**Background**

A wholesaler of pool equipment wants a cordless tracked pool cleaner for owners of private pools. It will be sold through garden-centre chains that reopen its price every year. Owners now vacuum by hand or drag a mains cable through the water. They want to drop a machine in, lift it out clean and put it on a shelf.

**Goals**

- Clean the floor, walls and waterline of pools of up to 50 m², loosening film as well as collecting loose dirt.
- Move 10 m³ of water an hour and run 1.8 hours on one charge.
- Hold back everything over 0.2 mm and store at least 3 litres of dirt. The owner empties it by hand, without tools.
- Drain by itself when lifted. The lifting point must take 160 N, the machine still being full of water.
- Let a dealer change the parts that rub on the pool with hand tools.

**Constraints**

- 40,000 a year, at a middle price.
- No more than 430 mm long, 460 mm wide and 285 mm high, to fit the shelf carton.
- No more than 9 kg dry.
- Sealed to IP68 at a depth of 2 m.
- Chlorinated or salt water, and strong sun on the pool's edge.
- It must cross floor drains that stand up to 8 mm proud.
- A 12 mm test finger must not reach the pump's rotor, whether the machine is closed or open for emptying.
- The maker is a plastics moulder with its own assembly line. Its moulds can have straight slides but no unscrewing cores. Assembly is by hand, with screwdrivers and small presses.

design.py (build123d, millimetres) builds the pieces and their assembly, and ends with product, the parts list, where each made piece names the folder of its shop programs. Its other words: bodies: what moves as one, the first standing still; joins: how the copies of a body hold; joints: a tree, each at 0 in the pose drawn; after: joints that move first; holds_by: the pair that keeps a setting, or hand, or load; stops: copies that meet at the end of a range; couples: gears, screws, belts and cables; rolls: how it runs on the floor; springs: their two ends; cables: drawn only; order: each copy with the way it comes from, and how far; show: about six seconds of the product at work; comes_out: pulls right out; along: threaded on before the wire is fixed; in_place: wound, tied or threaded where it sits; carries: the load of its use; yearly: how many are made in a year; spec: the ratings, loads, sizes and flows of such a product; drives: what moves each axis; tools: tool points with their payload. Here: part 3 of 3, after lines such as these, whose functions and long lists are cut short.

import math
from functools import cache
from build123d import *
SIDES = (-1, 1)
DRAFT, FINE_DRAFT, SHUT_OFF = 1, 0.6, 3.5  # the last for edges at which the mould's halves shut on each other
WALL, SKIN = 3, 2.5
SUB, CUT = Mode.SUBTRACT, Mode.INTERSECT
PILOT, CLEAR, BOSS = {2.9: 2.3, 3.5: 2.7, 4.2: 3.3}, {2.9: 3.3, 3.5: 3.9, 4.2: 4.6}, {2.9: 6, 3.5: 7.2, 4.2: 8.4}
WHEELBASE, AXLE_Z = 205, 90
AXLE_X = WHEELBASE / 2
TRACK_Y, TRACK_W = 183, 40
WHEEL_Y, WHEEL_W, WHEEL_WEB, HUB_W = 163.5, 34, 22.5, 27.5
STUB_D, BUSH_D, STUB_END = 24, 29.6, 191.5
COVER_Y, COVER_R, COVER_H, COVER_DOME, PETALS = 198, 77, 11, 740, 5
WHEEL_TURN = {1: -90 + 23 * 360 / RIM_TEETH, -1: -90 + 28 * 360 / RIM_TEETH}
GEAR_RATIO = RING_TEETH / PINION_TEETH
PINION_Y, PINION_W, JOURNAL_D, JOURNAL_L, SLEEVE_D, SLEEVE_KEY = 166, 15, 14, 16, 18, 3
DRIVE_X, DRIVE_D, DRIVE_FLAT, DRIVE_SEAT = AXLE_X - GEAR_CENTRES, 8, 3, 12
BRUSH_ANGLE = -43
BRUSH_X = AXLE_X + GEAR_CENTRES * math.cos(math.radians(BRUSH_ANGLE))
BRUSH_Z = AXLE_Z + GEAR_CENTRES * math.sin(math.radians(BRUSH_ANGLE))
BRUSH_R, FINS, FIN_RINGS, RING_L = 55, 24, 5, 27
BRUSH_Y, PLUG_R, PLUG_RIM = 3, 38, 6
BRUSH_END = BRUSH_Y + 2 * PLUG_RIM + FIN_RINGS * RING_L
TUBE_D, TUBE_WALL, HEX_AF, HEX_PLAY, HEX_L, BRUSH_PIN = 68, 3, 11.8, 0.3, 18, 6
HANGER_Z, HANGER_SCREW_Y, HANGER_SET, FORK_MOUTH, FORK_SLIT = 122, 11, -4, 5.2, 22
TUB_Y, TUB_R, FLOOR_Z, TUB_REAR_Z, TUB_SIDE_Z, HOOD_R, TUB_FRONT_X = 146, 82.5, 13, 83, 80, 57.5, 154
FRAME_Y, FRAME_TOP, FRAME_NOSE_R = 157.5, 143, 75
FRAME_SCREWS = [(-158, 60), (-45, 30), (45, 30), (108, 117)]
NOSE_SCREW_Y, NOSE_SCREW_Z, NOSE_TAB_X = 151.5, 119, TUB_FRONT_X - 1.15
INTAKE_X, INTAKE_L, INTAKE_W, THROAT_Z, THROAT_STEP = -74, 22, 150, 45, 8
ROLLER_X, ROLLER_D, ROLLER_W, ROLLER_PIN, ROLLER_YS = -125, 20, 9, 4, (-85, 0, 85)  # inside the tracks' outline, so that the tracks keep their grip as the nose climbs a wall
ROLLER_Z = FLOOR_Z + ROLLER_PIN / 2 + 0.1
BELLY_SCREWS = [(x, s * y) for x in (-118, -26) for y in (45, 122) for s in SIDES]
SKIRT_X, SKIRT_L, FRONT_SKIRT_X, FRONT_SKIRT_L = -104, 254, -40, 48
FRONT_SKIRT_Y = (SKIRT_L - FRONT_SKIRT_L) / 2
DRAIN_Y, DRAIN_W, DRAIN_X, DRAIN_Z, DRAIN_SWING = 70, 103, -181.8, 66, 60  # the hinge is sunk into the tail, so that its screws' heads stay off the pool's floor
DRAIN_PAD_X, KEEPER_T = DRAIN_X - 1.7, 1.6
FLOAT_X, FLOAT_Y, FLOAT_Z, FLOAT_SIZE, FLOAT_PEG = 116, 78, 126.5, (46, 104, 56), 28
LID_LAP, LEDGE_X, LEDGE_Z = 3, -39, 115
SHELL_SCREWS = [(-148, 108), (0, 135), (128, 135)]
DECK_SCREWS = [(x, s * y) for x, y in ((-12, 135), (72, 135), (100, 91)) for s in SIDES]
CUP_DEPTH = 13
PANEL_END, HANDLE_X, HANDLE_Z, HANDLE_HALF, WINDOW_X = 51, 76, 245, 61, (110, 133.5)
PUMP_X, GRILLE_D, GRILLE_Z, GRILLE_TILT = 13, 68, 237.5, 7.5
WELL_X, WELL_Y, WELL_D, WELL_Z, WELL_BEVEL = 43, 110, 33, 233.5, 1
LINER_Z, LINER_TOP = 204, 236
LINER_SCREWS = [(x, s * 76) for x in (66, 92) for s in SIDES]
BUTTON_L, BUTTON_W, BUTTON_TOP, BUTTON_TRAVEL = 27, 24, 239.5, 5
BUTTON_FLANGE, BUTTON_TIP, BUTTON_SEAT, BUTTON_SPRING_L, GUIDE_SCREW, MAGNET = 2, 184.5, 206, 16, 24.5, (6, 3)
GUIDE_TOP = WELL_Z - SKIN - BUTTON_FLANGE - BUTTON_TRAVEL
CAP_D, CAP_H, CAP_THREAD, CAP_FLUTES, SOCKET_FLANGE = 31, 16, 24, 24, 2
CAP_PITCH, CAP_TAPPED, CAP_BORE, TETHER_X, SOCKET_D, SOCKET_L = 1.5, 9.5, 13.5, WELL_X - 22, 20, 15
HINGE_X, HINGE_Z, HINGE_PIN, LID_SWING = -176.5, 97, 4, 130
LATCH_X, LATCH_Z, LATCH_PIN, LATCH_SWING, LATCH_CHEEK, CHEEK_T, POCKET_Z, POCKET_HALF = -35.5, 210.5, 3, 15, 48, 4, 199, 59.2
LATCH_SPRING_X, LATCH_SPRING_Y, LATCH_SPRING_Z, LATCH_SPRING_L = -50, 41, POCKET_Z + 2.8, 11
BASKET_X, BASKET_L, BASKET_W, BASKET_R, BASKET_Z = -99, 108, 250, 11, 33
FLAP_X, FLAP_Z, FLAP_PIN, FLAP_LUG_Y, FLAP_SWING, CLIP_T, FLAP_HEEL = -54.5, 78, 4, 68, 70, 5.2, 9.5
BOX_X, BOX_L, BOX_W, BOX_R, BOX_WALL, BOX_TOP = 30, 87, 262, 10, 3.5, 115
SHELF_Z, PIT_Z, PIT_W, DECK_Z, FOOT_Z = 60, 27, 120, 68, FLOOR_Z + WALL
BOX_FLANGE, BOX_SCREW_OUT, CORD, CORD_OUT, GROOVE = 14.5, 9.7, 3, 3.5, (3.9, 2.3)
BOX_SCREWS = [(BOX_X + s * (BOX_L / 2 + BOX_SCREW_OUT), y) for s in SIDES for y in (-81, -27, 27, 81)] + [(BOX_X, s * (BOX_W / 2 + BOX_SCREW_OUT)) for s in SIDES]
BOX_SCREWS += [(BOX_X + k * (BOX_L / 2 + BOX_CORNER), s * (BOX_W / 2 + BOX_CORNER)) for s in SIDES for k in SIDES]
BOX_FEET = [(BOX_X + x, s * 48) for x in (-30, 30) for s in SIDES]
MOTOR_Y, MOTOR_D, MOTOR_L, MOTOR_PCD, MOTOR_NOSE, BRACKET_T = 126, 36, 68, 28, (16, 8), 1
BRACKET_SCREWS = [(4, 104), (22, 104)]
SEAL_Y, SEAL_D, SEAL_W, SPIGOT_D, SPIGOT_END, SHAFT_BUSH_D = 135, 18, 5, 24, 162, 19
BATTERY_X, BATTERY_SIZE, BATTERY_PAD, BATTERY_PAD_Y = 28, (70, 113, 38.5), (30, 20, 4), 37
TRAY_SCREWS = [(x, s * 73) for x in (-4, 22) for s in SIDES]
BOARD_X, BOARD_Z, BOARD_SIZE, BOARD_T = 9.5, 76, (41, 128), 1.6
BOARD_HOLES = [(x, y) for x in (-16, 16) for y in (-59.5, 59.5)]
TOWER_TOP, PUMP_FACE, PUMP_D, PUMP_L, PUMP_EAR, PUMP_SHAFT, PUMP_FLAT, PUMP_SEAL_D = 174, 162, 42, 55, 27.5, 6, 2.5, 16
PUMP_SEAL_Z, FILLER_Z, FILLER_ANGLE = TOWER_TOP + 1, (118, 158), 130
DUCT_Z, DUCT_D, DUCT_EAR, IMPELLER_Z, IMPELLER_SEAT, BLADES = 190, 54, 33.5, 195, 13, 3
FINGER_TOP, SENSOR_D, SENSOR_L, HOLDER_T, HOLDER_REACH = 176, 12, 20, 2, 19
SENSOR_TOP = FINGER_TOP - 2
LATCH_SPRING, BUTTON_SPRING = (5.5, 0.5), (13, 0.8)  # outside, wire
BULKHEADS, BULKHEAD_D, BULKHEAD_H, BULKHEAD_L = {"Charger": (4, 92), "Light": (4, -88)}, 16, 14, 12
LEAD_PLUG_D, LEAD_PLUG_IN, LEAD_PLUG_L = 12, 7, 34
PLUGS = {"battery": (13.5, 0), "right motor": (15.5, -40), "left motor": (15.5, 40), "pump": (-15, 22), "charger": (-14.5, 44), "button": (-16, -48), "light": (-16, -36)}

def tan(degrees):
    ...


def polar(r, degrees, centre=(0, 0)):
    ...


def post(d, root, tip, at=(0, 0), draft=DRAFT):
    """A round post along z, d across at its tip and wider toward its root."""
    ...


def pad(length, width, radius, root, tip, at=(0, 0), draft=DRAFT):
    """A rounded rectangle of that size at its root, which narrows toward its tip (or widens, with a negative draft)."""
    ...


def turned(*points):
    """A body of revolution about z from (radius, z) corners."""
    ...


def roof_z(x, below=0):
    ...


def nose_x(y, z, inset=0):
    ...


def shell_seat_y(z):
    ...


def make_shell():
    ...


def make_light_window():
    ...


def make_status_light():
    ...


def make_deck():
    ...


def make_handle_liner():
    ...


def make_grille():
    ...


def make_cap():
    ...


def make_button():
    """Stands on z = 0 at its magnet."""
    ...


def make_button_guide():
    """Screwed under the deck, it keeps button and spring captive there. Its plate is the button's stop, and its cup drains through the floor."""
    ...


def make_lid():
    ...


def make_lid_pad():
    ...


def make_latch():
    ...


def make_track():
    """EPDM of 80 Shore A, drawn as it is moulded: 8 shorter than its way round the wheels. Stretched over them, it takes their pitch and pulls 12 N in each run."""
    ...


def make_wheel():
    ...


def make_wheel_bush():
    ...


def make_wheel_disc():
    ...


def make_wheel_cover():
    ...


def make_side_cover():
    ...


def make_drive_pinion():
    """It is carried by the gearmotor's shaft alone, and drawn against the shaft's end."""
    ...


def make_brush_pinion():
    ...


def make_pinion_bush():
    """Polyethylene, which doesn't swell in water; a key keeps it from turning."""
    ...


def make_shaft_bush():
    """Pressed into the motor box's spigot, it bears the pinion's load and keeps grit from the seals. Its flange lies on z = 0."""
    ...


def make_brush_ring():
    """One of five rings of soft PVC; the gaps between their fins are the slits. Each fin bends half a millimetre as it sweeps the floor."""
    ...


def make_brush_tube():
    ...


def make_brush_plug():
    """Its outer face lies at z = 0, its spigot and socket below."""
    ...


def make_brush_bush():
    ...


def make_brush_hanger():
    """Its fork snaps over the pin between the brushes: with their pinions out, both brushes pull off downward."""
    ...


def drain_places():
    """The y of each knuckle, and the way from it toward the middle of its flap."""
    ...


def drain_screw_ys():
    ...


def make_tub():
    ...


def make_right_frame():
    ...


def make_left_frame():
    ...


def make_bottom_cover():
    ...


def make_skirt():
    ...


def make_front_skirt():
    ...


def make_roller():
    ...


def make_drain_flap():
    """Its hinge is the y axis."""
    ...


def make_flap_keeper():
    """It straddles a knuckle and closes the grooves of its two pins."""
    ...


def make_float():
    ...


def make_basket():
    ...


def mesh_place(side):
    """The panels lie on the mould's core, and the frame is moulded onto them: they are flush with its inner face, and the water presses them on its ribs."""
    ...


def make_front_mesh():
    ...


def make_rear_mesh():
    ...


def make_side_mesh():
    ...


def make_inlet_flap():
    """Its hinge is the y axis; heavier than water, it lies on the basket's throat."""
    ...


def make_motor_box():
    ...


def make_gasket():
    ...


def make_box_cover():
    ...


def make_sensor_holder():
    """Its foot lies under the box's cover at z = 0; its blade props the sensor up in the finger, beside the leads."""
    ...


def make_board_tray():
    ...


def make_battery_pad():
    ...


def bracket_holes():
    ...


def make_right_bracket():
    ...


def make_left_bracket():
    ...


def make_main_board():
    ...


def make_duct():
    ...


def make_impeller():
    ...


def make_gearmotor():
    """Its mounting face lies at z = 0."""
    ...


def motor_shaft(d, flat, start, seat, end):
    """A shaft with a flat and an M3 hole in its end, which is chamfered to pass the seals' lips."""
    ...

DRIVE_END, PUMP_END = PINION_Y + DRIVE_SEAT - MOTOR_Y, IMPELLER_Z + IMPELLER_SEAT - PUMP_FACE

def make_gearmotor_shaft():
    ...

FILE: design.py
def make_pump_motor():
    r, nose = PUMP_D / 2, TOWER_TOP - PUMP_FACE - 1
    with BuildPart() as p:
        add(turned((3.05, nose), (6, nose), (6, 0), (r, 0), (r, 2 - PUMP_L), (r - 2, -PUMP_L), (0, -PUMP_L), (0, -40), (3.05, -40)))
        add(pad(14, 2 * PUMP_EAR + 9, 5, 0, -WALL, draft=0) - post(10, 0, -WALL, draft=0))
        add([post(CLEAR[3.5], 0, -WALL, (0, s * PUMP_EAR), 0) for s in SIDES], mode=SUB)
    return p.part


def make_pump_shaft():
    return motor_shaft(PUMP_SHAFT, PUMP_FLAT, -40, PUMP_END - IMPELLER_SEAT, PUMP_END)


def make_gap_filler():
    """It leads the pump motor's 9 W through the tower's wall into the water: 2 K/W."""
    wall = lambda z: PUMP_D / 2 + 0.4 + (TOWER_TOP - BOX_WALL - z) * tan(FINE_DRAFT)
    low, high = FILLER_Z
    section = Face(Wire.make_polygon([(PUMP_D / 2, 0, low), (wall(low), 0, low), (wall(high), 0, high), (PUMP_D / 2, 0, high)]))
    with BuildPart() as p:
        add(Solid.revolve(section, FILLER_ANGLE, Axis.Z).rotate(Axis.Z, -FILLER_ANGLE / 2))
    return p.part


def lip_seal(shaft, outside):
    r, rim = shaft / 2, outside / 2
    return turned((r + 1, 0), (rim, 0), (rim, SEAL_W), (rim - 1.4, SEAL_W), (rim - 1.4, 1.5), (r + 1.8, 1.5), (r + 1.8, 4.5), (r + 0.6, 4.5), (r - 0.1, 3.5), (r + 1, 1.5))


def make_drive_seal():
    return lip_seal(DRIVE_D, SEAL_D)


def make_pump_seal():
    return lip_seal(PUMP_SHAFT, PUMP_SEAL_D)


def make_battery():
    with BuildPart() as p:
        Box(*BATTERY_SIZE, align=(Align.CENTER, Align.CENTER, Align.MIN))
        fillet(p.edges().filter_by(Axis.X), 9)
    return p.part


def make_hall_sensor():
    return post(SENSOR_D, 0, -SENSOR_L, draft=0)


def make_socket():
    """M20 x 1.5 through the deck, so that its nut passes over the plug on its lead, and M24 x 1.5 for the cap; two pins stand in its mouth."""
    top, threaded = SOCKET_FLANGE + CAP_BORE - 1.5, SOCKET_FLANGE + CAP_TAPPED - 1.5
    with BuildPart() as p:
        add(turned((0, -SOCKET_L - 6), (5, -SOCKET_L - 6), (6.5, -SOCKET_L), (SOCKET_D / 2, -SOCKET_L), (SOCKET_D / 2, 0), (15, 0), (15, SOCKET_FLANGE), (CAP_THREAD / 2, SOCKET_FLANGE), (CAP_THREAD / 2, threaded), (11, threaded), (11, top), (7, top), (7, 2), (0, 2)))
        with GridLocations(6, 1, 2, 1):
            add(post(2, 2, top - 3, draft=0))
    return p.part


def thin_nut(d, af, high):
    with BuildPart() as p:
        with BuildSketch():
            RegularPolygon(af / 2, 6, major_radius=False)
            Circle(d / 2, mode=SUB)
        extrude(amount=high)
    return p.part


def make_bulkhead():
    """An M12 panel socket to IEC 61076-2; its hexagon lies on z = 0 and holds its own O-ring."""
    floor = BULKHEAD_H - LEAD_PLUG_IN - 1
    with BuildPart() as p:
        add(turned((0, -BULKHEAD_L), (BULKHEAD_D / 2, -BULKHEAD_L), (BULKHEAD_D / 2, 0), (7.5, 0), (7.5, BULKHEAD_H), (LEAD_PLUG_D / 2, BULKHEAD_H), (LEAD_PLUG_D / 2, floor), (0, floor)))
        add(thin_nut(LEAD_PLUG_D, 20, 4))
    return p.part


def make_lead_plug():
    """Its coupling nut's shoulder lies at z = 0."""
    return turned((0, -LEAD_PLUG_IN), (LEAD_PLUG_D / 2, -LEAD_PLUG_IN), (LEAD_PLUG_D / 2, 0), (7.3, 0), (7.3, 9), (6.5, 9), (6.5, 22), (3.5, LEAD_PLUG_L), (0, LEAD_PLUG_L))


def make_cap_seal():
    return Solid.make_torus(10.5, 1)


def pan_screw(d, length, head, high, tip):
    with BuildPart() as p:
        add(turned((0, -length), (d / 2 - tip / 2, -length), (d / 2, tip - length), (d / 2, 0), (head / 2, 0), (head / 2, 0.55 * high), (0.32 * head, high), (0, high)))
        with PolarLocations(0, 2, angular_range=180):
            add(pad(0.55 * head, 0.25 * d, 0, high, 0.35 * high, draft=0), mode=SUB)
    return p.part


def tapping(d, length):
    return pan_screw(d, length, round(1.89 * d, 1), 0.83 * d, 0.8 * d)


def pin(d, length):
    return turned((0, 0), (0.4 * d, 0), (d / 2, 0.1 * d), (d / 2, length - 0.1 * d), (0.4 * d, length), (0, length))


def coil(outer, wire, length):
    return turned((outer / 2 - wire, 0), (outer / 2, 0), (outer / 2, length), (outer / 2 - wire, length))


def make_latch_spring():
    return coil(*LATCH_SPRING, LATCH_SPRING_L)


def make_button_spring():
    return coil(*BUTTON_SPRING, BUTTON_SPRING_L)

# ---------------------------------------------------------------- assembly


def outboard(side, x, y, z, turn=0):
    """A place on the right (-1) or left (1) side, with z pointing out and y up."""
    return Plane((x, side * y, z), x_dir=(-side, 0, 0), z_dir=(0, side, 0)).location * Rot(0, 0, turn)


def meshed(side, angle):
    """How a pinion is turned that lies at that angle from the front axle."""
    angle = angle if side < 0 else 180 - angle
    return angle + GEAR_RATIO * (WHEEL_TURN[1] - angle)


def on_wheels(y, turning=True):
    return [outboard(s, end * AXLE_X, y, AXLE_Z, WHEEL_TURN[end] * turning) for s in SIDES for end in SIDES]


def on_drives(y, turning=True):
    return [outboard(s, DRIVE_X, y, AXLE_Z, meshed(s, 180) * turning) for s in SIDES]


def on_brushes(*ys):
    return [outboard(s, BRUSH_X, y, BRUSH_Z, meshed(s, BRUSH_ANGLE)) for s in SIDES for y in ys]


OVER = Rot(180, 0, 0)
COVER_TOP, GASKET_Z, BOARD_TOP = BOX_TOP + BOX_WALL, BOX_TOP - GROOVE[1] + CORD / 2, BOARD_Z + BOARD_T

if __name__ == "__main__":
    wheel, wheel_bush, wheel_disc, wheel_cover = make_wheel(), make_wheel_bush(), make_wheel_disc(), make_wheel_cover()
    track, side_cover, pinion_bush = make_track(), make_side_cover(), make_pinion_bush()
    drive_pinion, brush_pinion = make_drive_pinion(), make_brush_pinion()
    brush_ring, brush_tube, brush_plug, brush_bush = make_brush_ring(), make_brush_tube(), make_brush_plug(), make_brush_bush()
    roller, front_skirt, drain_flap, foam_float, side_mesh = make_roller(), make_front_skirt(), make_drain_flap(), make_float(), make_side_mesh()
    gearmotor, gearmotor_shaft, drive_seal, latch_spring = make_gearmotor(), make_gearmotor_shaft(), make_drive_seal(), make_latch_spring()
    bulkhead, lead_plug, battery_pad = make_bulkhead(), make_lead_plug(), make_battery_pad()
    shaft_bush, pump_seal, gap_filler = make_shaft_bush(), make_pump_seal(), make_gap_filler()
    screw_29x9, screw_35x10, screw_35x13, screw_42x16 = tapping(2.9, 9.5), tapping(3.5, 10), tapping(3.5, 13), tapping(4.2, 16)
    m3x6, m3x10 = (pan_screw(3, length, 5.6, 2.4, 0.4) for length in (6, 10))
    keeper, hinge_pin, m16_nut = make_flap_keeper(), pin(HINGE_PIN, 20), thin_nut(16, 24, 8)

    assembly = Compound(children=[
        Location() * make_tub(),  # Tub-1
        Location() * make_right_frame(),  # Right frame-1
        Location() * make_left_frame(),  # Left frame-1
        *[outboard(s, x, FRAME_Y, z) * screw_35x13 for s in SIDES for x, z in FRAME_SCREWS],  # Frame screw
        Location() * make_bottom_cover(),  # Bottom cover-1
        *[Pos(*at, FLOOR_Z) * OVER * screw_35x10 for at in BELLY_SCREWS],  # Bottom screw
        Location((SKIRT_X, 0, FLOOR_Z + 0.15), (90, 0, 0)) * make_skirt(),  # Skirt-1
        *[Location((FRONT_SKIRT_X, s * FRONT_SKIRT_Y, FLOOR_Z + 0.15), (90, 0, 0)) * front_skirt for s in SIDES],  # Front skirt
        *[Location((ROLLER_X, y, ROLLER_Z), (90, 0, 0)) * roller for y in ROLLER_YS],  # Roller
        *[outboard(1, ROLLER_X, y - 10, ROLLER_Z) * hinge_pin for y in ROLLER_YS],  # Roller pin
        *[Pos(DRAIN_X, s * DRAIN_Y, DRAIN_Z) * drain_flap for s in SIDES],  # Drain flap
        *[Plane((DRAIN_PAD_X - KEEPER_T / 2, y, DRAIN_Z), x_dir=(0, way, 0), z_dir=(way, 0, 0)).location * keeper for y, way in drain_places()],  # Flap keeper
        *[Location((DRAIN_PAD_X - KEEPER_T, y, DRAIN_Z), (0, -90, 0)) * screw_29x9 for y in drain_screw_ys()],  # Drain screw
        *[Pos(FLOAT_X, s * FLOAT_Y, FLOAT_Z) * foam_float for s in SIDES],  # Float
        Location() * make_shell(),  # Shell-1
        *[outboard(s, x, shell_seat_y(z), z) * screw_35x13 for s in SIDES for x, z in SHELL_SCREWS],  # Shell screw
        *[Location((NOSE_TAB_X + 1.4, s * NOSE_SCREW_Y, NOSE_SCREW_Z), (0, 90, 0)) * screw_35x10 for s in SIDES],  # Nose screw
        Location() * make_light_window(),  # Light window-1
        Location() * make_status_light(),  # Status light-1
        Location() * make_deck(),  # Deck-1
        *[Pos(x, y, roof_z(x) - CUP_DEPTH - SKIN) * OVER * screw_35x10 for x, y in DECK_SCREWS],  # Deck screw
        Location() * make_handle_liner(),  # Handle liner-1
        *[Pos(*at, LINER_TOP - SKIN) * OVER * screw_35x10 for at in LINER_SCREWS],  # Liner screw
        Pos(PUMP_X, 0, 0) * make_grille(),  # Grille-1
        Pos(WELL_X, WELL_Y, WELL_Z) * make_socket(),  # Charging socket-1
        Pos(WELL_X, WELL_Y, WELL_Z - SKIN - 10) * thin_nut(SOCKET_D, 30, 10),  # Socket nut-1
        Pos(WELL_X, WELL_Y, WELL_Z + SOCKET_FLANGE) * make_cap(),  # Cap-1
        Pos(WELL_X, WELL_Y, WELL_Z + SOCKET_FLANGE + CAP_BORE - 0.75) * make_cap_seal(),  # Cap seal-1
        Pos(WELL_X, -WELL_Y, BUTTON_TIP) * make_button(),  # Button-1
        Pos(WELL_X, -WELL_Y, BUTTON_TIP) * post(MAGNET[0], 0, MAGNET[1], draft=0),  # Magnet-1
        Pos(WELL_X, -WELL_Y, BUTTON_SEAT) * make_button_spring(),  # Button spring-1
        Pos(WELL_X, -WELL_Y, 0) * make_button_guide(),  # Button guide-1
        *[Pos(WELL_X + s * GUIDE_SCREW, -WELL_Y, GUIDE_TOP - SKIN) * OVER * screw_29x9 for s in SIDES],  # Guide screw
        Location() * make_lid(),  # Lid-1
        Location() * make_lid_pad(),  # Lid pad-1
        *[outboard(s, HINGE_X, FRAME_Y - 20, HINGE_Z) * hinge_pin for s in SIDES],  # Hinge pin
        Location() * make_latch(),  # Latch-1
        outboard(1, LATCH_X, -65, LATCH_Z) * pin(LATCH_PIN, 130),  # Latch pin-1
        *[Location((LATCH_SPRING_X, s * LATCH_SPRING_Y, LATCH_SPRING_Z), (0, 90, 0)) * latch_spring for s in SIDES],  # Latch spring
        Location() * make_basket(),  # Basket-1
        mesh_place("front") * make_front_mesh(),  # Front mesh-1
        mesh_place("rear") * make_rear_mesh(),  # Rear mesh-1
        *[mesh_place(side) * side_mesh for side in ("right", "left")],  # Side mesh
        Pos(FLAP_X, 0, FLAP_Z) * make_inlet_flap(),  # Inlet flap-1
        *[outboard(s, 0, TRACK_Y, AXLE_Z) * track for s in SIDES],  # Track
        *[place * wheel for place in on_wheels(WHEEL_Y)],  # Wheel
        *[place * wheel_bush for place in on_wheels(WHEEL_Y, False)],  # Wheel bush
        *[place * wheel_disc for place in on_wheels(STUB_END, False)],  # Wheel disc
        *[place * screw_42x16 for place in on_wheels(STUB_END + WALL, False)],  # Wheel screw
        *[place * wheel_cover for place in on_wheels(COVER_Y)],  # Wheel cover
        *[outboard(s, 0, COVER_Y, AXLE_Z) * side_cover for s in SIDES],  # Side cover
        *[outboard(s, BRUSH_X, PINION_Y, BRUSH_Z) * pinion_bush for s in SIDES],  # Pinion bush
        *[place * drive_pinion for place in on_drives(PINION_Y)],  # Drive pinion
        *[place * m3x10 for place in on_drives(PINION_Y + DRIVE_SEAT + SKIN)],  # Pinion screw
        *[place * brush_pinion for place in on_brushes(PINION_Y)],  # Brush pinion
        *[place * screw_35x13 for place in on_brushes(BRUSH_END - HEX_L + SKIN)],  # Brush screw
        *[place * brush_tube for place in on_brushes(BRUSH_Y + PLUG_RIM)],  # Brush tube
        *[outboard(s, BRUSH_X, BRUSH_Y + PLUG_RIM + (k + 0.5) * RING_L, BRUSH_Z, 180 / FINS) * brush_ring for s in SIDES for k in range(FIN_RINGS)],  # Brush ring
        *[place * brush_plug for place in on_brushes(BRUSH_END) + [inner * OVER for inner in on_brushes(BRUSH_Y)]],  # Brush plug
        *[place * OVER * brush_bush for place in on_brushes(BRUSH_Y)],  # Brush bush
        Pos(BRUSH_X, 0, 0) * make_brush_hanger(),  # Brush hanger-1
        outboard(1, BRUSH_X, -20, BRUSH_Z) * pin(BRUSH_PIN, 40),  # Brush pin-1
        *[Pos(BRUSH_X + HANGER_SET, s * HANGER_SCREW_Y, HANGER_Z + WALL) * screw_35x10 for s in SIDES],  # Hanger screw
        Location() * make_motor_box(),  # Motor box-1
        *[Pos(*at, FLOOR_Z) * OVER * screw_35x10 for at in BOX_FEET],  # Foot screw
        Pos(BOX_X, 0, GASKET_Z) * make_gasket(),  # Gasket-1
        Location() * make_box_cover(),  # Box cover-1
        *[Pos(*at, COVER_TOP) * screw_35x13 for at in BOX_SCREWS],  # Box screw
        Pos(BATTERY_X, 0, PIT_Z) * make_battery(),  # Battery-1
        *[Pos(BOARD_X + 5, s * BATTERY_PAD_Y, PIT_Z + BATTERY_SIZE[2] - 0.75) * battery_pad for s in SIDES],  # Battery pad
        Location() * make_board_tray(),  # Board tray-1
        *[Pos(*at, DECK_Z + SKIN) * screw_35x10 for at in TRAY_SCREWS],  # Tray screw
        Pos(BOARD_X, 0, BOARD_Z) * make_main_board(),  # Main board-1
        *[Pos(BOARD_X + x, y, BOARD_TOP) * screw_29x9 for x, y in BOARD_HOLES],  # Board screw
        *[place * gearmotor for place in on_drives(MOTOR_Y, False)],  # Gearmotor
        *[place * gearmotor_shaft for place in on_drives(MOTOR_Y)],  # Gearmotor shaft
        *[place * drive_seal for place in on_drives(SEAL_Y) + on_drives(SEAL_Y + SEAL_W)],  # Drive seal
        *[place * shaft_bush for place in on_drives(SPIGOT_END, False)],  # Shaft bush
        Pos(0, -MOTOR_Y, DECK_Z) * make_right_bracket(),  # Right bracket-1
        Pos(0, MOTOR_Y, DECK_Z) * make_left_bracket(),  # Left bracket-1
        *[outboard(s, x, MOTOR_Y + BRACKET_T, DECK_Z + z) * m3x6 for s in SIDES for x, z in bracket_holes()],  # Motor screw
        *[Pos(x, s * y, DECK_Z + BRACKET_T) * screw_35x10 for s in SIDES for x, y in BRACKET_SCREWS],  # Bracket screw
        Pos(PUMP_X, 0, PUMP_FACE) * make_pump_motor(),  # Pump motor-1
        Pos(PUMP_X, 0, PUMP_FACE) * make_pump_shaft(),  # Pump shaft-1
        *[Pos(PUMP_X, s * PUMP_EAR, PUMP_FACE - WALL) * OVER * screw_35x10 for s in SIDES],  # Pump screw
        *[Location((PUMP_X, 0, 0), (0, 0, turn)) * gap_filler for turn in (0, 180)],  # Gap filler
        *[Pos(PUMP_X, 0, PUMP_SEAL_Z + k * SEAL_W) * pump_seal for k in (0, 1)],  # Pump seal
        Pos(PUMP_X, 0, IMPELLER_Z) * make_impeller(),  # Impeller-1
        Pos(PUMP_X, 0, IMPELLER_Z + IMPELLER_SEAT + SKIN) * m3x10,  # Impeller screw-1
        Pos(PUMP_X, 0, 0) * make_duct(),  # Duct-1
        *[Pos(PUMP_X, s * DUCT_EAR, DUCT_Z + SKIN) * screw_35x13 for s in SIDES],  # Duct screw
        Pos(WELL_X, -WELL_Y, SENSOR_TOP) * make_hall_sensor(),  # Hall sensor-1
        Pos(WELL_X, -WELL_Y, BOX_TOP) * make_sensor_holder(),  # Sensor holder-1
        Pos(WELL_X, HOLDER_REACH - WELL_Y, BOX_TOP - HOLDER_T) * OVER * screw_35x10,  # Holder screw-1
        Pos(*BULKHEADS["Charger"], COVER_TOP) * bulkhead,  # Charger bulkhead-1
        Pos(*BULKHEADS["Light"], COVER_TOP) * bulkhead,  # Light bulkhead-1
        *[Pos(*at, BOX_TOP - 8) * m16_nut for at in BULKHEADS.values()],  # Bulkhead nut
        Pos(*BULKHEADS["Charger"], COVER_TOP + BULKHEAD_H) * lead_plug,  # Charger plug-1
        Pos(*BULKHEADS["Light"], COVER_TOP + BULKHEAD_H) * lead_plug,  # Light plug-1
    ])


# ---------------------------------------------------------------- product


def made(name, material, finish, **more):
    return {name: {"folder": name.lower().replace(" ", "_"), "material": material, "finish": finish, **more}}


def stainless(size, *names):
    return {name: {"bought": size, "finish": "stainless steel"} for name in names}


def steel_pin(name, kind, grams):
    return {name: {"bought": kind, "finish": "stainless steel", "material": "stainless steel 316", "grams": grams}}


def connector(name, kind):
    """A bulkhead socket in the box's cover, and the plug on the lead that it takes."""
    threads = [thread(True, BULKHEAD_D, 1.5, 0, -BULKHEAD_L), thread(False, LEAD_PLUG_D, 1, BULKHEAD_H, BULKHEAD_H - LEAD_PLUG_IN - 1)]
    return {f"{name} bulkhead": {"bought": f"M12 panel socket, {kind}, IP68, M16 mounting thread with O-ring, potted cores", "finish": "stainless steel", "material": "stainless steel 316", "grams": 22, "threads": threads},
            f"{name} plug": {"bought": f"M12 plug, {kind}, IP68, moulded on its lead", "finish": "black plastic", "material": "TPE", "grams": 14, "threads": [thread(True, LEAD_PLUG_D, 1, 0, -LEAD_PLUG_IN)]}}


def thread(male, d, pitch, z0, z1, at=(0, 0)):
    return {"male": male, "d": d, "pitch": pitch, "from": [*at, z0], "to": [*at, z1]}


def copies(name, first, last=None):
    """Copies 1 to first of a piece, or first to last."""
    return [f"{name}-{k}" for k in (range(first, last + 1) if last else range(1, first + 1))]


def hinge(name, on, at, axis=(0, 1, 0), **more):
    return {"name": name, "type": "hinge", "on": on, "moves": name, "at": list(at), "axis": list(axis), **more}


def put(names, way, travel, **more):
    return {"put": [names] if isinstance(names, str) else names, "from": list(way), "travel": travel, **more}


def group(name, first, *steps):
    return {"group": name, "steps": [{"put": [first] if isinstance(first, str) else first}, *steps]}


def lead(d, finish, *points):
    return {"d": d, "finish": finish, "through": [["frame", list(at), list(way)] for at, way in points]}


def plug(name, pin_y=0):
    """Where a lead comes down into its plug on the main board."""
    x, y = PLUGS[name]
    return (BOARD_X + x, y + pin_y, BOARD_TOP + 6), DOWN


def bulkhead_at(name, pin_x):
    x, y = BULKHEADS[name]
    return x + pin_x, y


def lead_plug_top(name):
    return *BULKHEADS[name], COVER_TOP + BULKHEAD_H + LEAD_PLUG_L


def motor_leads(name, side):
    """Two power cores and the sheathed Hall lead. They leave the side of the motor's end cap, clear of the battery's way."""
    y, socket = side * (MOTOR_Y - MOTOR_L + 5), f"{name} motor"
    cap = lambda x, z: ((x, y, z), (x - DRIVE_X, 0, z - AXLE_Z))
    x, at = BOARD_X + PLUGS[socket][0], PLUGS[socket][1]
    cores = [(1.6, RED, 6.25), (1.6, BLACK, 3.75), (1.8, WHITE, -2.5)][::side]
    return [lead(d, colour, cap(*polar(MOTOR_D / 2 - 3, 170 - 12 * k, (DRIVE_X, AXLE_Z))), ((x, (y + at + pin_y) / 2, 97 + 3.5 * k), (0, -side, 0)), plug(socket, pin_y)) for k, (d, colour, pin_y) in enumerate(cores)]


UP, DOWN, FORE, AFT, LEFT, RIGHT = (0, 0, 1), (0, 0, -1), (1, 0, 0), (-1, 0, 0), (0, 1, 0), (0, -1, 0)
HANDS = [("right", -1, 1), ("left", 1, 2)]  # name, side, number of its copies
RED, BLACK, DARK, GREY, WHITE, BLUE = "red plastic", "#1d1d1f plastic", "#56575b plastic", "#8e8f91 plastic", "#e6e4ee plastic", "#6fb4da plastic"
MESHES = ["Front mesh-1", "Rear mesh-1", *copies("Side mesh", 2)]
GEARMOTOR = "geared DC motor 36 mm, 12 V 10 W, 51:1, 100 rpm, 0.45 N m, stall 3 A, 16 mm bearing nose, with Hall pulse output"
PUMP_MOTOR = "brushless motor 42 mm, 12 V 45 W, 2800 rpm, 0.12 N m, two ball bearings, built-in commutation, two-hole flange"


def brush_steps(name, side, n):
    out, back = (0, side, 0), (0, -side, 0)
    rings = [put(ring, out, 145) for ring in copies("Brush ring", FIN_RINGS * (n - 1) + 1, FIN_RINGS * n)]
    steps = [put(f"Brush plug-{n + 2}", back, 35), put(f"Brush bush-{n}", back, 22), *rings, put(f"Brush plug-{n}", out, 35)]
    return [group(f"{name} brush", f"Brush tube-{n}", *steps), put(f"@{name} brush", out, 25)]


def motor_steps(name, side, n):
    out = (0, side, 0)
    steps = [put(f"{name.title()} bracket-1", out, 60), put(copies("Motor screw", 4 * n - 3, 4 * n), out, 60)]
    seals = [put(copy, out, 45) for copy in (f"Drive seal-{n}", f"Drive seal-{n + 2}", f"Shaft bush-{n}")]
    return [*seals, group(f"{name} motor", [f"Gearmotor-{n}", f"Gearmotor shaft-{n}"], *steps), {"put": [f"@{name} motor"], "path": [[0, -52 * side, 0], [0, 0, 60]]}]


def frame_steps(name, side, n):
    out = (0, side, 0)
    return [put(f"{name.title()} frame-1", out, 45), put(copies("Frame screw", 4 * n - 3, 4 * n), out, 45), put(f"Pinion bush-{n}", out, 45)]


def pinion_steps(name, side, n):
    out = (0, side, 0)
    return [put([f"Drive pinion-{n}", f"Brush pinion-{n}"], out, 65), put([f"Pinion screw-{n}", f"Brush screw-{n}"], out, 75)]


def shell_steps(name, side, n):
    return [put(copies("Shell screw", 3 * n - 2, 3 * n), (0, side, 0), 50), put(f"Nose screw-{n}", FORE, 45)]


def wheel_steps(name, side, n):
    out, pair = (0, side, 0), lambda piece: copies(piece, 2 * n - 1, 2 * n)
    steps = [put(pair(piece), out, 40) for piece in ("Wheel bush", "Wheel", "Wheel disc", "Wheel screw")]
    return steps + [put(f"Track-{n}", out, 45), put(f"Side cover-{n}", out, 30), put(pair("Wheel cover"), out, 30)]


product = {
    "name": "Cordless tracked pool cleaner",
    "yearly": 40000,
    "pieces": {
        **made("Tub", "ABS", BLACK), **made("Right frame", "ABS", BLACK), **made("Left frame", "ABS", BLACK), **made("Bottom cover", "ABS", BLACK),
        **made("Skirt", "TPE", "black rubber"), **made("Front skirt", "TPE", "black rubber"),
        **made("Roller", "acetal (POM)", BLACK), **made("Drain flap", "PP", BLACK), **made("Flap keeper", "ABS", BLACK), **made("Float", "foam", DARK),
        **made("Shell", "ASA", WHITE), **made("Light window", "PC", "#26222e plastic"), **made("Deck", "ASA", DARK), **made("Handle liner", "ASA", "#2e2f31 plastic"),
        **made("Grille", "ASA", DARK), **made("Button", "ASA", BLUE), **made("Button guide", "ABS", BLACK), **made("Button spring", "stainless steel 304", "stainless steel"),
        **made("Cap", "PC", "clear", threads=[thread(False, CAP_THREAD, CAP_PITCH, 0, CAP_TAPPED)]),
        **made("Lid", "ASA", DARK), **made("Lid pad", "foam", BLACK), **made("Latch", "ASA", BLUE), **made("Latch spring", "stainless steel 304", "stainless steel"),
        **made("Basket", "PP", "#cfccd9 plastic"), **made("Inlet flap", "acetal (POM)", BLACK),
        **made("Front mesh", "fabric", "clear"), **made("Rear mesh", "fabric", "clear"), **made("Side mesh", "fabric", "clear"),  # woven polyester with 180 micron openings, drawn as plain sheet
        **made("Track", "rubber EPDM", "black rubber"), **made("Wheel", "ABS", "#3a3b3d plastic"), **made("Wheel bush", "acetal (POM)", "white plastic"),
        **made("Wheel disc", "acetal (POM)", GREY), **made("Wheel cover", "ASA", GREY), **made("Side cover", "ASA", GREY),
        **made("Pinion bush", "HDPE", BLACK), **made("Shaft bush", "acetal (POM)", "white plastic"), **made("Drive pinion", "acetal (POM)", "white plastic"), **made("Brush pinion", "acetal (POM)", "white plastic"),
        **made("Brush tube", "PVC", GREY), **made("Brush ring", "PVC", BLACK), **made("Brush plug", "PVC", "white plastic"),  # the rings are plasticised, 80 Shore A
        **made("Brush bush", "acetal (POM)", "white plastic"), **made("Brush hanger", "PP-GF30", BLACK),
        **made("Motor box", "PP-GF30", BLACK), **made("Box cover", "PP-GF30", BLACK), **made("Gasket", "silicone", "#c8502d plastic"),
        **made("Board tray", "ABS V0", GREY), **made("Sensor holder", "ABS V0", GREY), **made("Battery pad", "foam", DARK), **made("Main board", "FR4", "green"),
        **made("Right bracket", "stainless steel 304", "stainless steel"), **made("Left bracket", "stainless steel 304", "stainless steel"),
        **made("Impeller", "PP-GF30", BLACK), **made("Duct", "ABS", BLUE),
        "Gearmotor": {"bought": GEARMOTOR, "finish": "zinc steel", "material": "steel", "grams": 300, "threads": [thread(False, 3, 0.5, 0, -7, polar(MOTOR_PCD / 2, 45 + 90 * k)) for k in range(4)]},
        "Gearmotor shaft": {"bought": GEARMOTOR, "finish": "stainless steel", "material": "stainless steel 316", "grams": 25, "threads": [thread(False, 3, 0.5, DRIVE_END, DRIVE_END - 9)]},
        "Pump motor": {"bought": PUMP_MOTOR, "finish": "black paint", "material": "steel", "grams": 330},
        "Pump shaft": {"bought": PUMP_MOTOR, "finish": "stainless steel", "material": "stainless steel 316", "grams": 19, "threads": [thread(False, 3, 0.5, PUMP_END, PUMP_END - 9)]},
        # Each shaft has two seals with silicone grease between them; a thin sleeve covers its flat while it is pushed through
        "Drive seal": {"bought": "spring-loaded lip seal 8 x 18 x 5, FKM", "finish": "black rubber", "material": "rubber FKM", "grams": 2},
        "Pump seal": {"bought": "spring-loaded lip seal 6 x 16 x 5, FKM", "finish": "black rubber", "material": "rubber FKM", "grams": 2},
        "Gap filler": {"bought": "thermal gap filler, silicone, 1.5 W/mK, cured in place", "finish": "#d9a7b0 plastic", "material": "silicone", "grams": 3},
        "Battery": {"bought": "lithium-ion battery pack 11.1 V 12000 mAh, 3S4P 18650 of 3.0 Ah, with protection board and thermistor", "finish": "#2c62c4 plastic", "material": "PVC", "grams": 600},
        "Hall sensor": {"bought": "micropower Hall switch in a 12 x 20 barrel, 3.3 V 5 uA, open drain, on at 20 mT and off at 12 mT, 3 cores", "finish": "black plastic", "material": "ABS", "grams": 5},
        "Status light": {"bought": "potted LED strip light 12 V 0.5 W, two red and two blue in series on a common anode, in a PC channel, IP68", "finish": "white plastic", "material": "PC", "grams": 6},
        "Charging socket": {"bought": "2-pole panel socket IP68 12.6 V 5 A with potted lead, M20 body, M24 cap thread", "finish": "black plastic", "material": "PA6", "grams": 18,
                            "threads": [thread(True, SOCKET_D, 1.5, 0, -SOCKET_L), thread(True, CAP_THREAD, CAP_PITCH, SOCKET_FLANGE, SOCKET_FLANGE + CAP_TAPPED - 1.5)]},
        **connector("Charger", "T-coded, 12 A"), **connector("Light", "A-coded, 4 A"),
        "Cap seal": {"bought": "ORING 19x2"}, "Magnet": {"bought": "MAGNET 6x3"},  # the ring is EPDM, and the magnet is epoxy-coated
        **steel_pin("Hinge pin", "grooved pin ISO 8740, 4 x 20", 2), **steel_pin("Latch pin", "hinge pin 3 x 130 with one knurled end", 7),
        # All screws, nuts and pins are A4, and the M3 screws carry a locking patch
        **stainless("ISO4035 M20x1.5", "Socket nut"), **stainless("ISO4035 M16x1.5", "Bulkhead nut"), **stainless("ISO2338 4x20", "Roller pin"), **stainless("ISO2338 6x40", "Brush pin"),
        **stainless("TAPPING 2.9x9.5", "Drain screw", "Guide screw", "Board screw"), **stainless("TAPPING 4.2x16", "Wheel screw"),
        **stainless("TAPPING 3.5x10", "Bottom screw", "Nose screw", "Deck screw", "Liner screw", "Hanger screw", "Foot screw", "Tray screw", "Pump screw", "Holder screw", "Bracket screw"),
        **stainless("TAPPING 3.5x13", "Frame screw", "Shell screw", "Brush screw", "Box screw", "Duct screw"),
        **stainless("ISO7045 M3x6", "Motor screw"), **stainless("ISO7045 M3x10", "Impeller screw", "Pinion screw"),
    },
    "bodies": {
        "frame": ["Tub-1"],
        **{f"{name} {end} wheel": [f"Wheel-{2 * n - k}", f"Wheel cover-{2 * n - k}"] for name, side, n in HANDS for k, end in enumerate(("front", "rear"))},
        **{f"{name} pinion": [f"Gearmotor shaft-{n}", f"Drive pinion-{n}", f"Pinion screw-{n}"] for name, side, n in HANDS},
        **{f"{name} brush": [f"Brush {part}-{n}" for part in ("tube", "plug", "bush", "pinion", "screw")] + [f"Brush plug-{n + 2}", *copies("Brush ring", FIN_RINGS * (n - 1) + 1, FIN_RINGS * n)] for name, side, n in HANDS},
        **{f"{name} drain flap": [f"Drain flap-{n}"] for name, side, n in HANDS},
        **{f"roller {n}": [f"Roller-{n}"] for n in (1, 2, 3)},
        "impeller": ["Pump shaft-1", "Impeller-1", "Impeller screw-1"],
        "lid": ["Lid-1", "Lid pad-1", "Latch pin-1", *copies("Latch spring", 2)],
        "latch": ["Latch-1"],
        "basket": ["Basket-1", *MESHES],
        "inlet flap": ["Inlet flap-1"],
        "button": ["Button-1", "Magnet-1"],
        "cap": ["Cap-1", "Cap seal-1"],
    },
    "joins": [
        # The ramps of a wheel cover and of the grille let go when prised; the side covers' barbs are square. The inlet flap swings in its clips
        *[[f"Wheel cover-{n}", f"Wheel-{n}", "snap"] for n in (1, 2, 3, 4)],
        *[[f"Side cover-{n}", f"{name.title()} frame-1", "snap"] for name, side, n in HANDS],
        *[[copy, f"{name.title()} frame-1", "press"] for name, side, n in HANDS for copy in (f"Pinion bush-{n}", f"Hinge pin-{n}")],
        *[[copy, f"Brush tube-{n}", "glue"] for n in (1, 2) for copy in (f"Brush plug-{n}", f"Brush plug-{n + 2}", *copies("Brush ring", FIN_RINGS * (n - 1) + 1, FIN_RINGS * n))],
        *[[f"Brush bush-{n}", f"Brush plug-{n + 2}", "press"] for n in (1, 2)],
        *[[copy, "Motor box-1", "press"] for copy in copies("Drive seal", 4) + copies("Shaft bush", 2)], *[[copy, "Box cover-1", "press"] for copy in copies("Pump seal", 2)],
        *[[f"Float-{n}", "Tub-1", "glue"] for n in (1, 2)], *[[f"Battery pad-{n}", "Board tray-1", "glue"] for n in (1, 2)],
        *[["Basket-1", mesh, "overmould"] for mesh in MESHES],
        ["Brush pin-1", "Brush hanger-1", "snap"], ["Grille-1", "Deck-1", "snap"], *[[copy, "Pump motor-1", "glue"] for copy in copies("Gap filler", 2)],
        ["Light window-1", "Shell-1", "glue"], ["Status light-1", "Light window-1", "glue"], ["Magnet-1", "Button-1", "glue"],
        ["Inlet flap-1", "Basket-1", "snap"], ["Lid pad-1", "Lid-1", "glue"], ["Latch pin-1", "Lid-1", "press"], ["Cap seal-1", "Cap-1", "press"],
    ],
    "joints": [
        *[hinge(f"{name} {end} wheel", "frame", (x, side * TRACK_Y, AXLE_Z)) for name, side, n in HANDS for end, x in (("front", AXLE_X), ("rear", -AXLE_X))],
        *[hinge(f"{name} pinion", "frame", (DRIVE_X, side * FRAME_Y, AXLE_Z)) for name, side, n in HANDS],
        *[hinge(f"{name} brush", "frame", (BRUSH_X, side * FRAME_Y, BRUSH_Z)) for name, side, n in HANDS],
        *[hinge(f"{name} drain flap", "frame", (DRAIN_X, side * DRAIN_Y, DRAIN_Z), range=[0, DRAIN_SWING], holds_by="load") for name, side, n in HANDS],
        *[hinge(f"roller {n}", "frame", (ROLLER_X, y, ROLLER_Z)) for n, y in enumerate(ROLLER_YS, 1)],
        hinge("impeller", "frame", (PUMP_X, 0, PUMP_FACE), UP),
        hinge("lid", "frame", (HINGE_X, 0, HINGE_Z), RIGHT, range=[0, LID_SWING], after={"latch": LATCH_SWING}, holds_by="hand"),
        hinge("latch", "lid", (LATCH_X, 0, LATCH_Z), range=[0, LATCH_SWING]),
        {"name": "basket", "type": "slide", "on": "frame", "moves": "basket", "at": [INTAKE_X, 0, BASKET_Z], "axis": list(UP), "range": [0, 200], "comes_out": True, "holds_by": "hand", "after": {"latch": LATCH_SWING, "lid": LID_SWING}},
        hinge("inlet flap", "basket", (FLAP_X, 0, FLAP_Z), range=[0, FLAP_SWING], holds_by="load"),
        {"name": "button", "type": "slide", "on": "frame", "moves": "button", "at": [WELL_X, -WELL_Y, GUIDE_TOP], "axis": list(DOWN), "range": [0, BUTTON_TRAVEL]},
        {"name": "cap", "type": "screw", "on": "frame", "moves": "cap", "at": [WELL_X, WELL_Y, WELL_Z], "axis": list(UP), "pitch": CAP_PITCH, "range": [0, 3240], "comes_out": True},
    ],
    "stops": [
        {"joint": "lid", "at": 0, "between": ["Lid-1", "Basket-1"]},
        {"joint": "lid", "at": LID_SWING, "between": ["Lid-1", "Tub-1"]},
        *[{"joint": "latch", "at": at, "between": ["Latch-1", "Lid-1"]} for at in (0, LATCH_SWING)],
        *[{"joint": f"{name} drain flap", "at": at, "between": [f"Drain flap-{n}", "Tub-1"]} for name, side, n in HANDS for at in (0, DRAIN_SWING)],
        {"joint": "inlet flap", "at": 0, "between": ["Inlet flap-1", "Basket-1"]},
        {"joint": "basket", "at": 0, "between": ["Basket-1", "Tub-1"]},
        {"joint": "button", "at": 0, "between": ["Button-1", "Deck-1"]},
        {"joint": "button", "at": BUTTON_TRAVEL, "between": ["Button-1", "Button guide-1"]},
    ],
    "couples": [
        *[{"follows": f"{name} pinion", "drive": f"{name} front wheel", "ratio": GEAR_RATIO, "between": [f"Drive pinion-{n}", f"Wheel-{2 * n}"]} for name, side, n in HANDS],
        *[{"follows": f"{name} brush", "drive": f"{name} front wheel", "ratio": GEAR_RATIO, "between": [f"Brush pinion-{n}", f"Wheel-{2 * n}"]} for name, side, n in HANDS],
        *[{"follows": f"{name} rear wheel", "drive": f"{name} front wheel", "between": [f"Wheel-{2 * n - 1}", f"Wheel-{2 * n}"], "belt": f"Track-{n}"} for name, side, n in HANDS],
    ],
    "drives": [
        *[{"joint": f"{name} front wheel", "by": [f"Gearmotor-{n}", f"Gearmotor shaft-{n}"], "rated": 1.8, "peak": 3.2, "speed": 134} for name, side, n in HANDS],
        {"joint": "impeller", "by": ["Pump motor-1", "Pump shaft-1"], "rated": 0.12, "peak": 0.2, "speed": 16800},
    ],
    "springs": [
        *[{"copy": f"Latch spring-{n}", "from": ["lid", [LATCH_SPRING_X, side * LATCH_SPRING_Y, LATCH_SPRING_Z]], "to": ["latch", [LATCH_SPRING_X + LATCH_SPRING_L, side * LATCH_SPRING_Y, LATCH_SPRING_Z]]} for name, side, n in HANDS],
        {"copy": "Button spring-1", "from": ["frame", [WELL_X, -WELL_Y, BUTTON_SEAT]], "to": ["button", [WELL_X, -WELL_Y, BUTTON_SEAT + BUTTON_SPRING_L]]},
    ],

    # Rails: the pack gives 11.1 V (9 to 12.6) through a 10 A fuse, 6 A rated and 10 A at most; a regulator makes 3.3 V, 50 mA, for the logic.
    # Switched off, the processor sleeps and a MOSFET cuts the motors' Hall sensors and the thermistor; the 50 uA that are left take years to empty the pack.
    # The charger's 12.6 V, 3 A come from the socket through the left bulkhead to J5, a plug of another series than J4, and by two MOSFETs back to back, a shunt and a 5 A fuse to the pack at J1.
    # They open if the pack is too hot or cold, if the leak pads are wet, or once no current flows in, so the socket's pins are dead when the charger is out.
    # A resistor round the second MOSFET lets the charger start the processor, with 36 mA at most, when the pack's protection has cut it off.
    # Right and left gearmotor: a DRV8871 each, limited to 2 A, by two cores and a Hall lead at J2 and J3.
    # Pump motor: 4 A, switched by a MOSFET over a shunt with its amplifier, by two cores at J4; too little current tells the processor that it runs dry.
    # The Hall sensor at J6 reads the button (40 mT pressed, 9 mT up), which starts the cycle and stops all three motors.
    # The status light hangs on J7, a plug of another series than J6, through the right bulkhead; its feed is switched, and limited to 47 mA.
    # The leads of the box's cover and of the top have a bight each, so that either can be lifted to reach its plugs.
    "cables": [
        *[lead(d, colour, ((BATTERY_X + 20, y, PIT_Z + BATTERY_SIZE[2]), UP), ((BATTERY_X + 7.5, y, 100), AFT), plug("battery", y)) for d, colour, y in ((2.6, RED, 3.96), (1.2, WHITE, 0), (2.6, BLACK, -3.96))],
        *[core for name, side, n in HANDS for core in motor_leads(name, side)],
        *[lead(2, colour, ((PUMP_X + k, 0, PUMP_FACE - PUMP_L), DOWN), ((PUMP_X + 2 + k, -13, 95), RIGHT), ((PUMP_X - 10, -28 - k, 97), AFT), ((-8 - k, -14, 100), LEFT), ((-6 - k / 2, 10, 99 + k), LEFT), plug("pump", k))
          for colour, k in ((RED, -1.98), (BLACK, 1.98))],
        *[lead(2, colour, ((*bulkhead_at("Charger", k), COVER_TOP - BULKHEAD_L), DOWN), ((8 + k, 78, 96), RIGHT), ((18 + k, 38, 104), RIGHT), ((6, 21 - k, 106), AFT), ((-6 - k, 32, 103 + k / 2), LEFT), plug("charger", 1.25 * k))
          for colour, k in ((BLACK, -1.98), (RED, 1.98))],
        *[lead(1.2, colour, ((*bulkhead_at("Light", k), COVER_TOP - BULKHEAD_L), DOWN), ((8 + k, -76, 98), LEFT), ((16 + k, -42, 104), LEFT), ((7, -21 + k, 104.5), AFT), ((-4 - k / 2, -29, 104 + k), RIGHT), plug("light", -1.25 * k))
          for colour, k in ((RED, 2), (BLUE, 0), (BLACK, -2))],
        *[lead(1.2, colour, ((WELL_X + k, -WELL_Y, SENSOR_TOP - SENSOR_L), DOWN), ((WELL_X + k, -WELL_Y, BOX_TOP + 3), DOWN), ((24, -108 - k, 108), AFT), ((-4 - k, -100, 92), (-0.3, 1, -0.3)), ((-6.5 - k / 2, -60, 93 + k), LEFT), plug("button", k))
          for colour, k in ((BLACK, -2), (WHITE, 0), (RED, 2))],
        lead(4.5, "black rubber", ((WELL_X, WELL_Y, WELL_Z - SOCKET_L - 6), DOWN), ((WELL_X + 12, WELL_Y, 165), DOWN), ((WELL_X + 10, 84, 138), RIGHT), ((WELL_X - 6, 58, 170), UP), ((20, 75, 198), (-0.7, 0.7, 0)), (lead_plug_top("Charger"), DOWN)),
        lead(3.5, "black rubber", ((nose_x(0, 190, WALL + 6), 0, 190), AFT), ((105, -5, 184), (-1, -0.2, -0.3)), ((72, -40, 142), (-0.4, -1, 0)), ((45, -72, 168), (-0.5, -0.3, 1)), ((22, -82, 192), (-1, -0.3, 0)), (lead_plug_top("Light"), DOWN)),
        # The cap's tether; its barbed end is pushed through the deck
        {"d": 1.2, "finish": "white plastic", "through": [["cap", [WELL_X, WELL_Y, WELL_Z + SOCKET_FLANGE + CAP_H + 1], [-1, 0, 0.2]], ["frame", [WELL_X - 27, WELL_Y, 247], list(DOWN)],
                                                          ["frame", [TETHER_X, WELL_Y, roof_z(TETHER_X)], list(DOWN)], ["frame", [TETHER_X, WELL_Y, roof_z(TETHER_X) - 6], list(DOWN)]]},
    ],
    "order": [
        {"put": ["Tub-1"]},
        *[step for n in (1, 2, 3) for step in (group(f"roller {n}", f"Roller-{n}", put(f"Roller pin-{n}", LEFT, 20)), put(f"@roller {n}", DOWN, 30))],
        group("belly", "Bottom cover-1", put(["Skirt-1", *copies("Front skirt", 2)], UP, 15)), put("@belly", DOWN, 20), put(copies("Bottom screw", len(BELLY_SCREWS)), DOWN, 25),
        put(copies("Drain flap", 2), AFT, 30), put(copies("Flap keeper", 4), AFT, 15), put(copies("Drain screw", 4), AFT, 15),
        group("box cover", "Box cover-1", put("Pump seal-1", UP, 30), put("Pump seal-2", UP, 30), put(["Pump motor-1", "Pump shaft-1"], DOWN, 105), put(copies("Pump screw", 2), DOWN, 70),
              {"put": copies("Gap filler", 2), "in_place": "poured"}, put("Hall sensor-1", DOWN, 70), put("Sensor holder-1", DOWN, 50), put("Holder screw-1", DOWN, 15),
              put(["Charger bulkhead-1", "Light bulkhead-1"], UP, 25), put(copies("Bulkhead nut", 2), DOWN, 15)),
        group("sealed unit", "Motor box-1", put("Battery-1", UP, 95), *[step for hand in HANDS for step in motor_steps(*hand)], put(copies("Bracket screw", 4), UP, 60),
              group("tray", "Board tray-1", put(copies("Battery pad", 2), DOWN, 10)), put("@tray", UP, 60), put(copies("Tray screw", 4), UP, 60),
              put("Main board-1", UP, 50), put(copies("Board screw", 4), UP, 50), put("Gasket-1", UP, 10), put("@box cover", UP, 20), put(copies("Box screw", len(BOX_SCREWS)), UP, 20),
              put("Impeller-1", UP, 20), put("Impeller screw-1", UP, 15), put("Duct-1", UP, 45), put(copies("Duct screw", 2), UP, 60)),
        put("@sealed unit", UP, 140),
        put("Brush hanger-1", UP, 90), put(copies("Hanger screw", 2), UP, 20),
        *[step for hand in HANDS for step in frame_steps(*hand)],
        put(copies("Foot screw", 4), DOWN, 25),  # their holes are wide: the frames' sockets have lined the box up by now
        group("brushes", "Brush pin-1", *[step for hand in HANDS for step in brush_steps(*hand)]), put("@brushes", DOWN, 120),
        *[step for hand in HANDS for step in pinion_steps(*hand)], put(copies("Float", 2), UP, 30),
        group("button", "Button-1", put("Magnet-1", DOWN, 10)),
        group("deck", "Deck-1", put("Handle liner-1", DOWN, 50), put(copies("Liner screw", 4), DOWN, 50), put("Charging socket-1", UP, 35), put("Socket nut-1", DOWN, 40),
              put("@button", DOWN, 60), put("Button spring-1", DOWN, 45), put("Button guide-1", DOWN, 45), put(copies("Guide screw", 2), DOWN, 50)),
        group("top", "Shell-1", put("Light window-1", AFT, 30), put("Status light-1", AFT, 30), put("@deck", UP, 70), put(copies("Deck screw", len(DECK_SCREWS)), DOWN, 140)),
        put("@top", UP, 165), *[step for hand in HANDS for step in shell_steps(*hand)],
        {"put": ["Charger plug-1", "Light plug-1"], "path": [[0, 0, 15], [-80, 0, 0], [0, 0, 100]]},  # they hang on the top's two leads, and are reached through the basket's bay
        put("Grille-1", UP, 40),
        group("basket", "Basket-1", *[put(mesh, way, 20) for mesh, way in zip(MESHES, (AFT, FORE, LEFT, RIGHT))], put("Inlet flap-1", UP, 140)), put("@basket", UP, 200),
        group("lid", "Lid-1", put("Lid pad-1", DOWN, 60), put(copies("Latch spring", 2), UP, 25), put("Latch-1", FORE, 45), put("Latch pin-1", LEFT, 215)),
        put("@lid", (-0.5, 0, 1), 160, turn={"at": [LEDGE_X + 1.5, 0, 223], "axis": list(LEFT), "angle": 7}), put("Hinge pin-1", RIGHT, 30), put("Hinge pin-2", LEFT, 30),
        group("cap", "Cap-1", put("Cap seal-1", DOWN, 20)), put("@cap", UP, 20),
        *[step for hand in HANDS for step in wheel_steps(*hand)],
    ],
    # The wheels roll on the tracks, and the tracks' ribs on the floor
    "rolls": {"along": [1, 0, 0], "wheels": [[f"{name} {end} wheel", f"Wheel-{2 * n - k}"] for name, side, n in HANDS for k, end in enumerate(("front", "rear"))]},
    "show": [
        {"move": {"button": BUTTON_TRAVEL}, "seconds": 0.3},
        {"move": {"button": 0, "inlet flap": FLAP_SWING, "impeller": 360}, "seconds": 0.4},
        {"move": {"roll": 400, "impeller": 3600}, "seconds": 2.5, "steady": True},
        {"move": {"inlet flap": 0, "right drain flap": 45, "left drain flap": 45}, "seconds": 0.5},
        {"move": {"latch": LATCH_SWING, "right drain flap": 0, "left drain flap": 0}, "seconds": 0.4},
        {"move": {"lid": LID_SWING}, "seconds": 1.2},
        {"move": {"basket": 130}, "seconds": 1},
    ],
    "tools": [{"on": "Basket-1", "at": [BASKET_X, 0, BASKET_Z + 30], "payload_kg": 1}],
    "carries": [{"on": ["Basket-1"], "newtons": 10}],
    "spec": {
        "size": [387, 418, 256], "grams": 8000, "volts": 11.1, "watts": 65, "ip": 68, "run_hours": 1.8,
        # 10 m3/h: in at the slot and past the flap into the basket; then through the mesh, past the impeller and out at the grille
        "flows": [{"of": "water", "bar": 0.03, "in": [INTAKE_X, 0, FLOOR_Z + 3], "out": [PUMP_X + 12, 5, GRILLE_Z - 1], "open": {"inlet flap": FLAP_SWING}}],
        "loads": [{"on": "Deck-1", "newtons": 160, "way": list(UP), "at": [HANDLE_X + 16, 0, HANDLE_Z]}, {"in": "Motor box-1", "bar": 0.2}],  # lifted out full of water; 2 m deep
    },
}
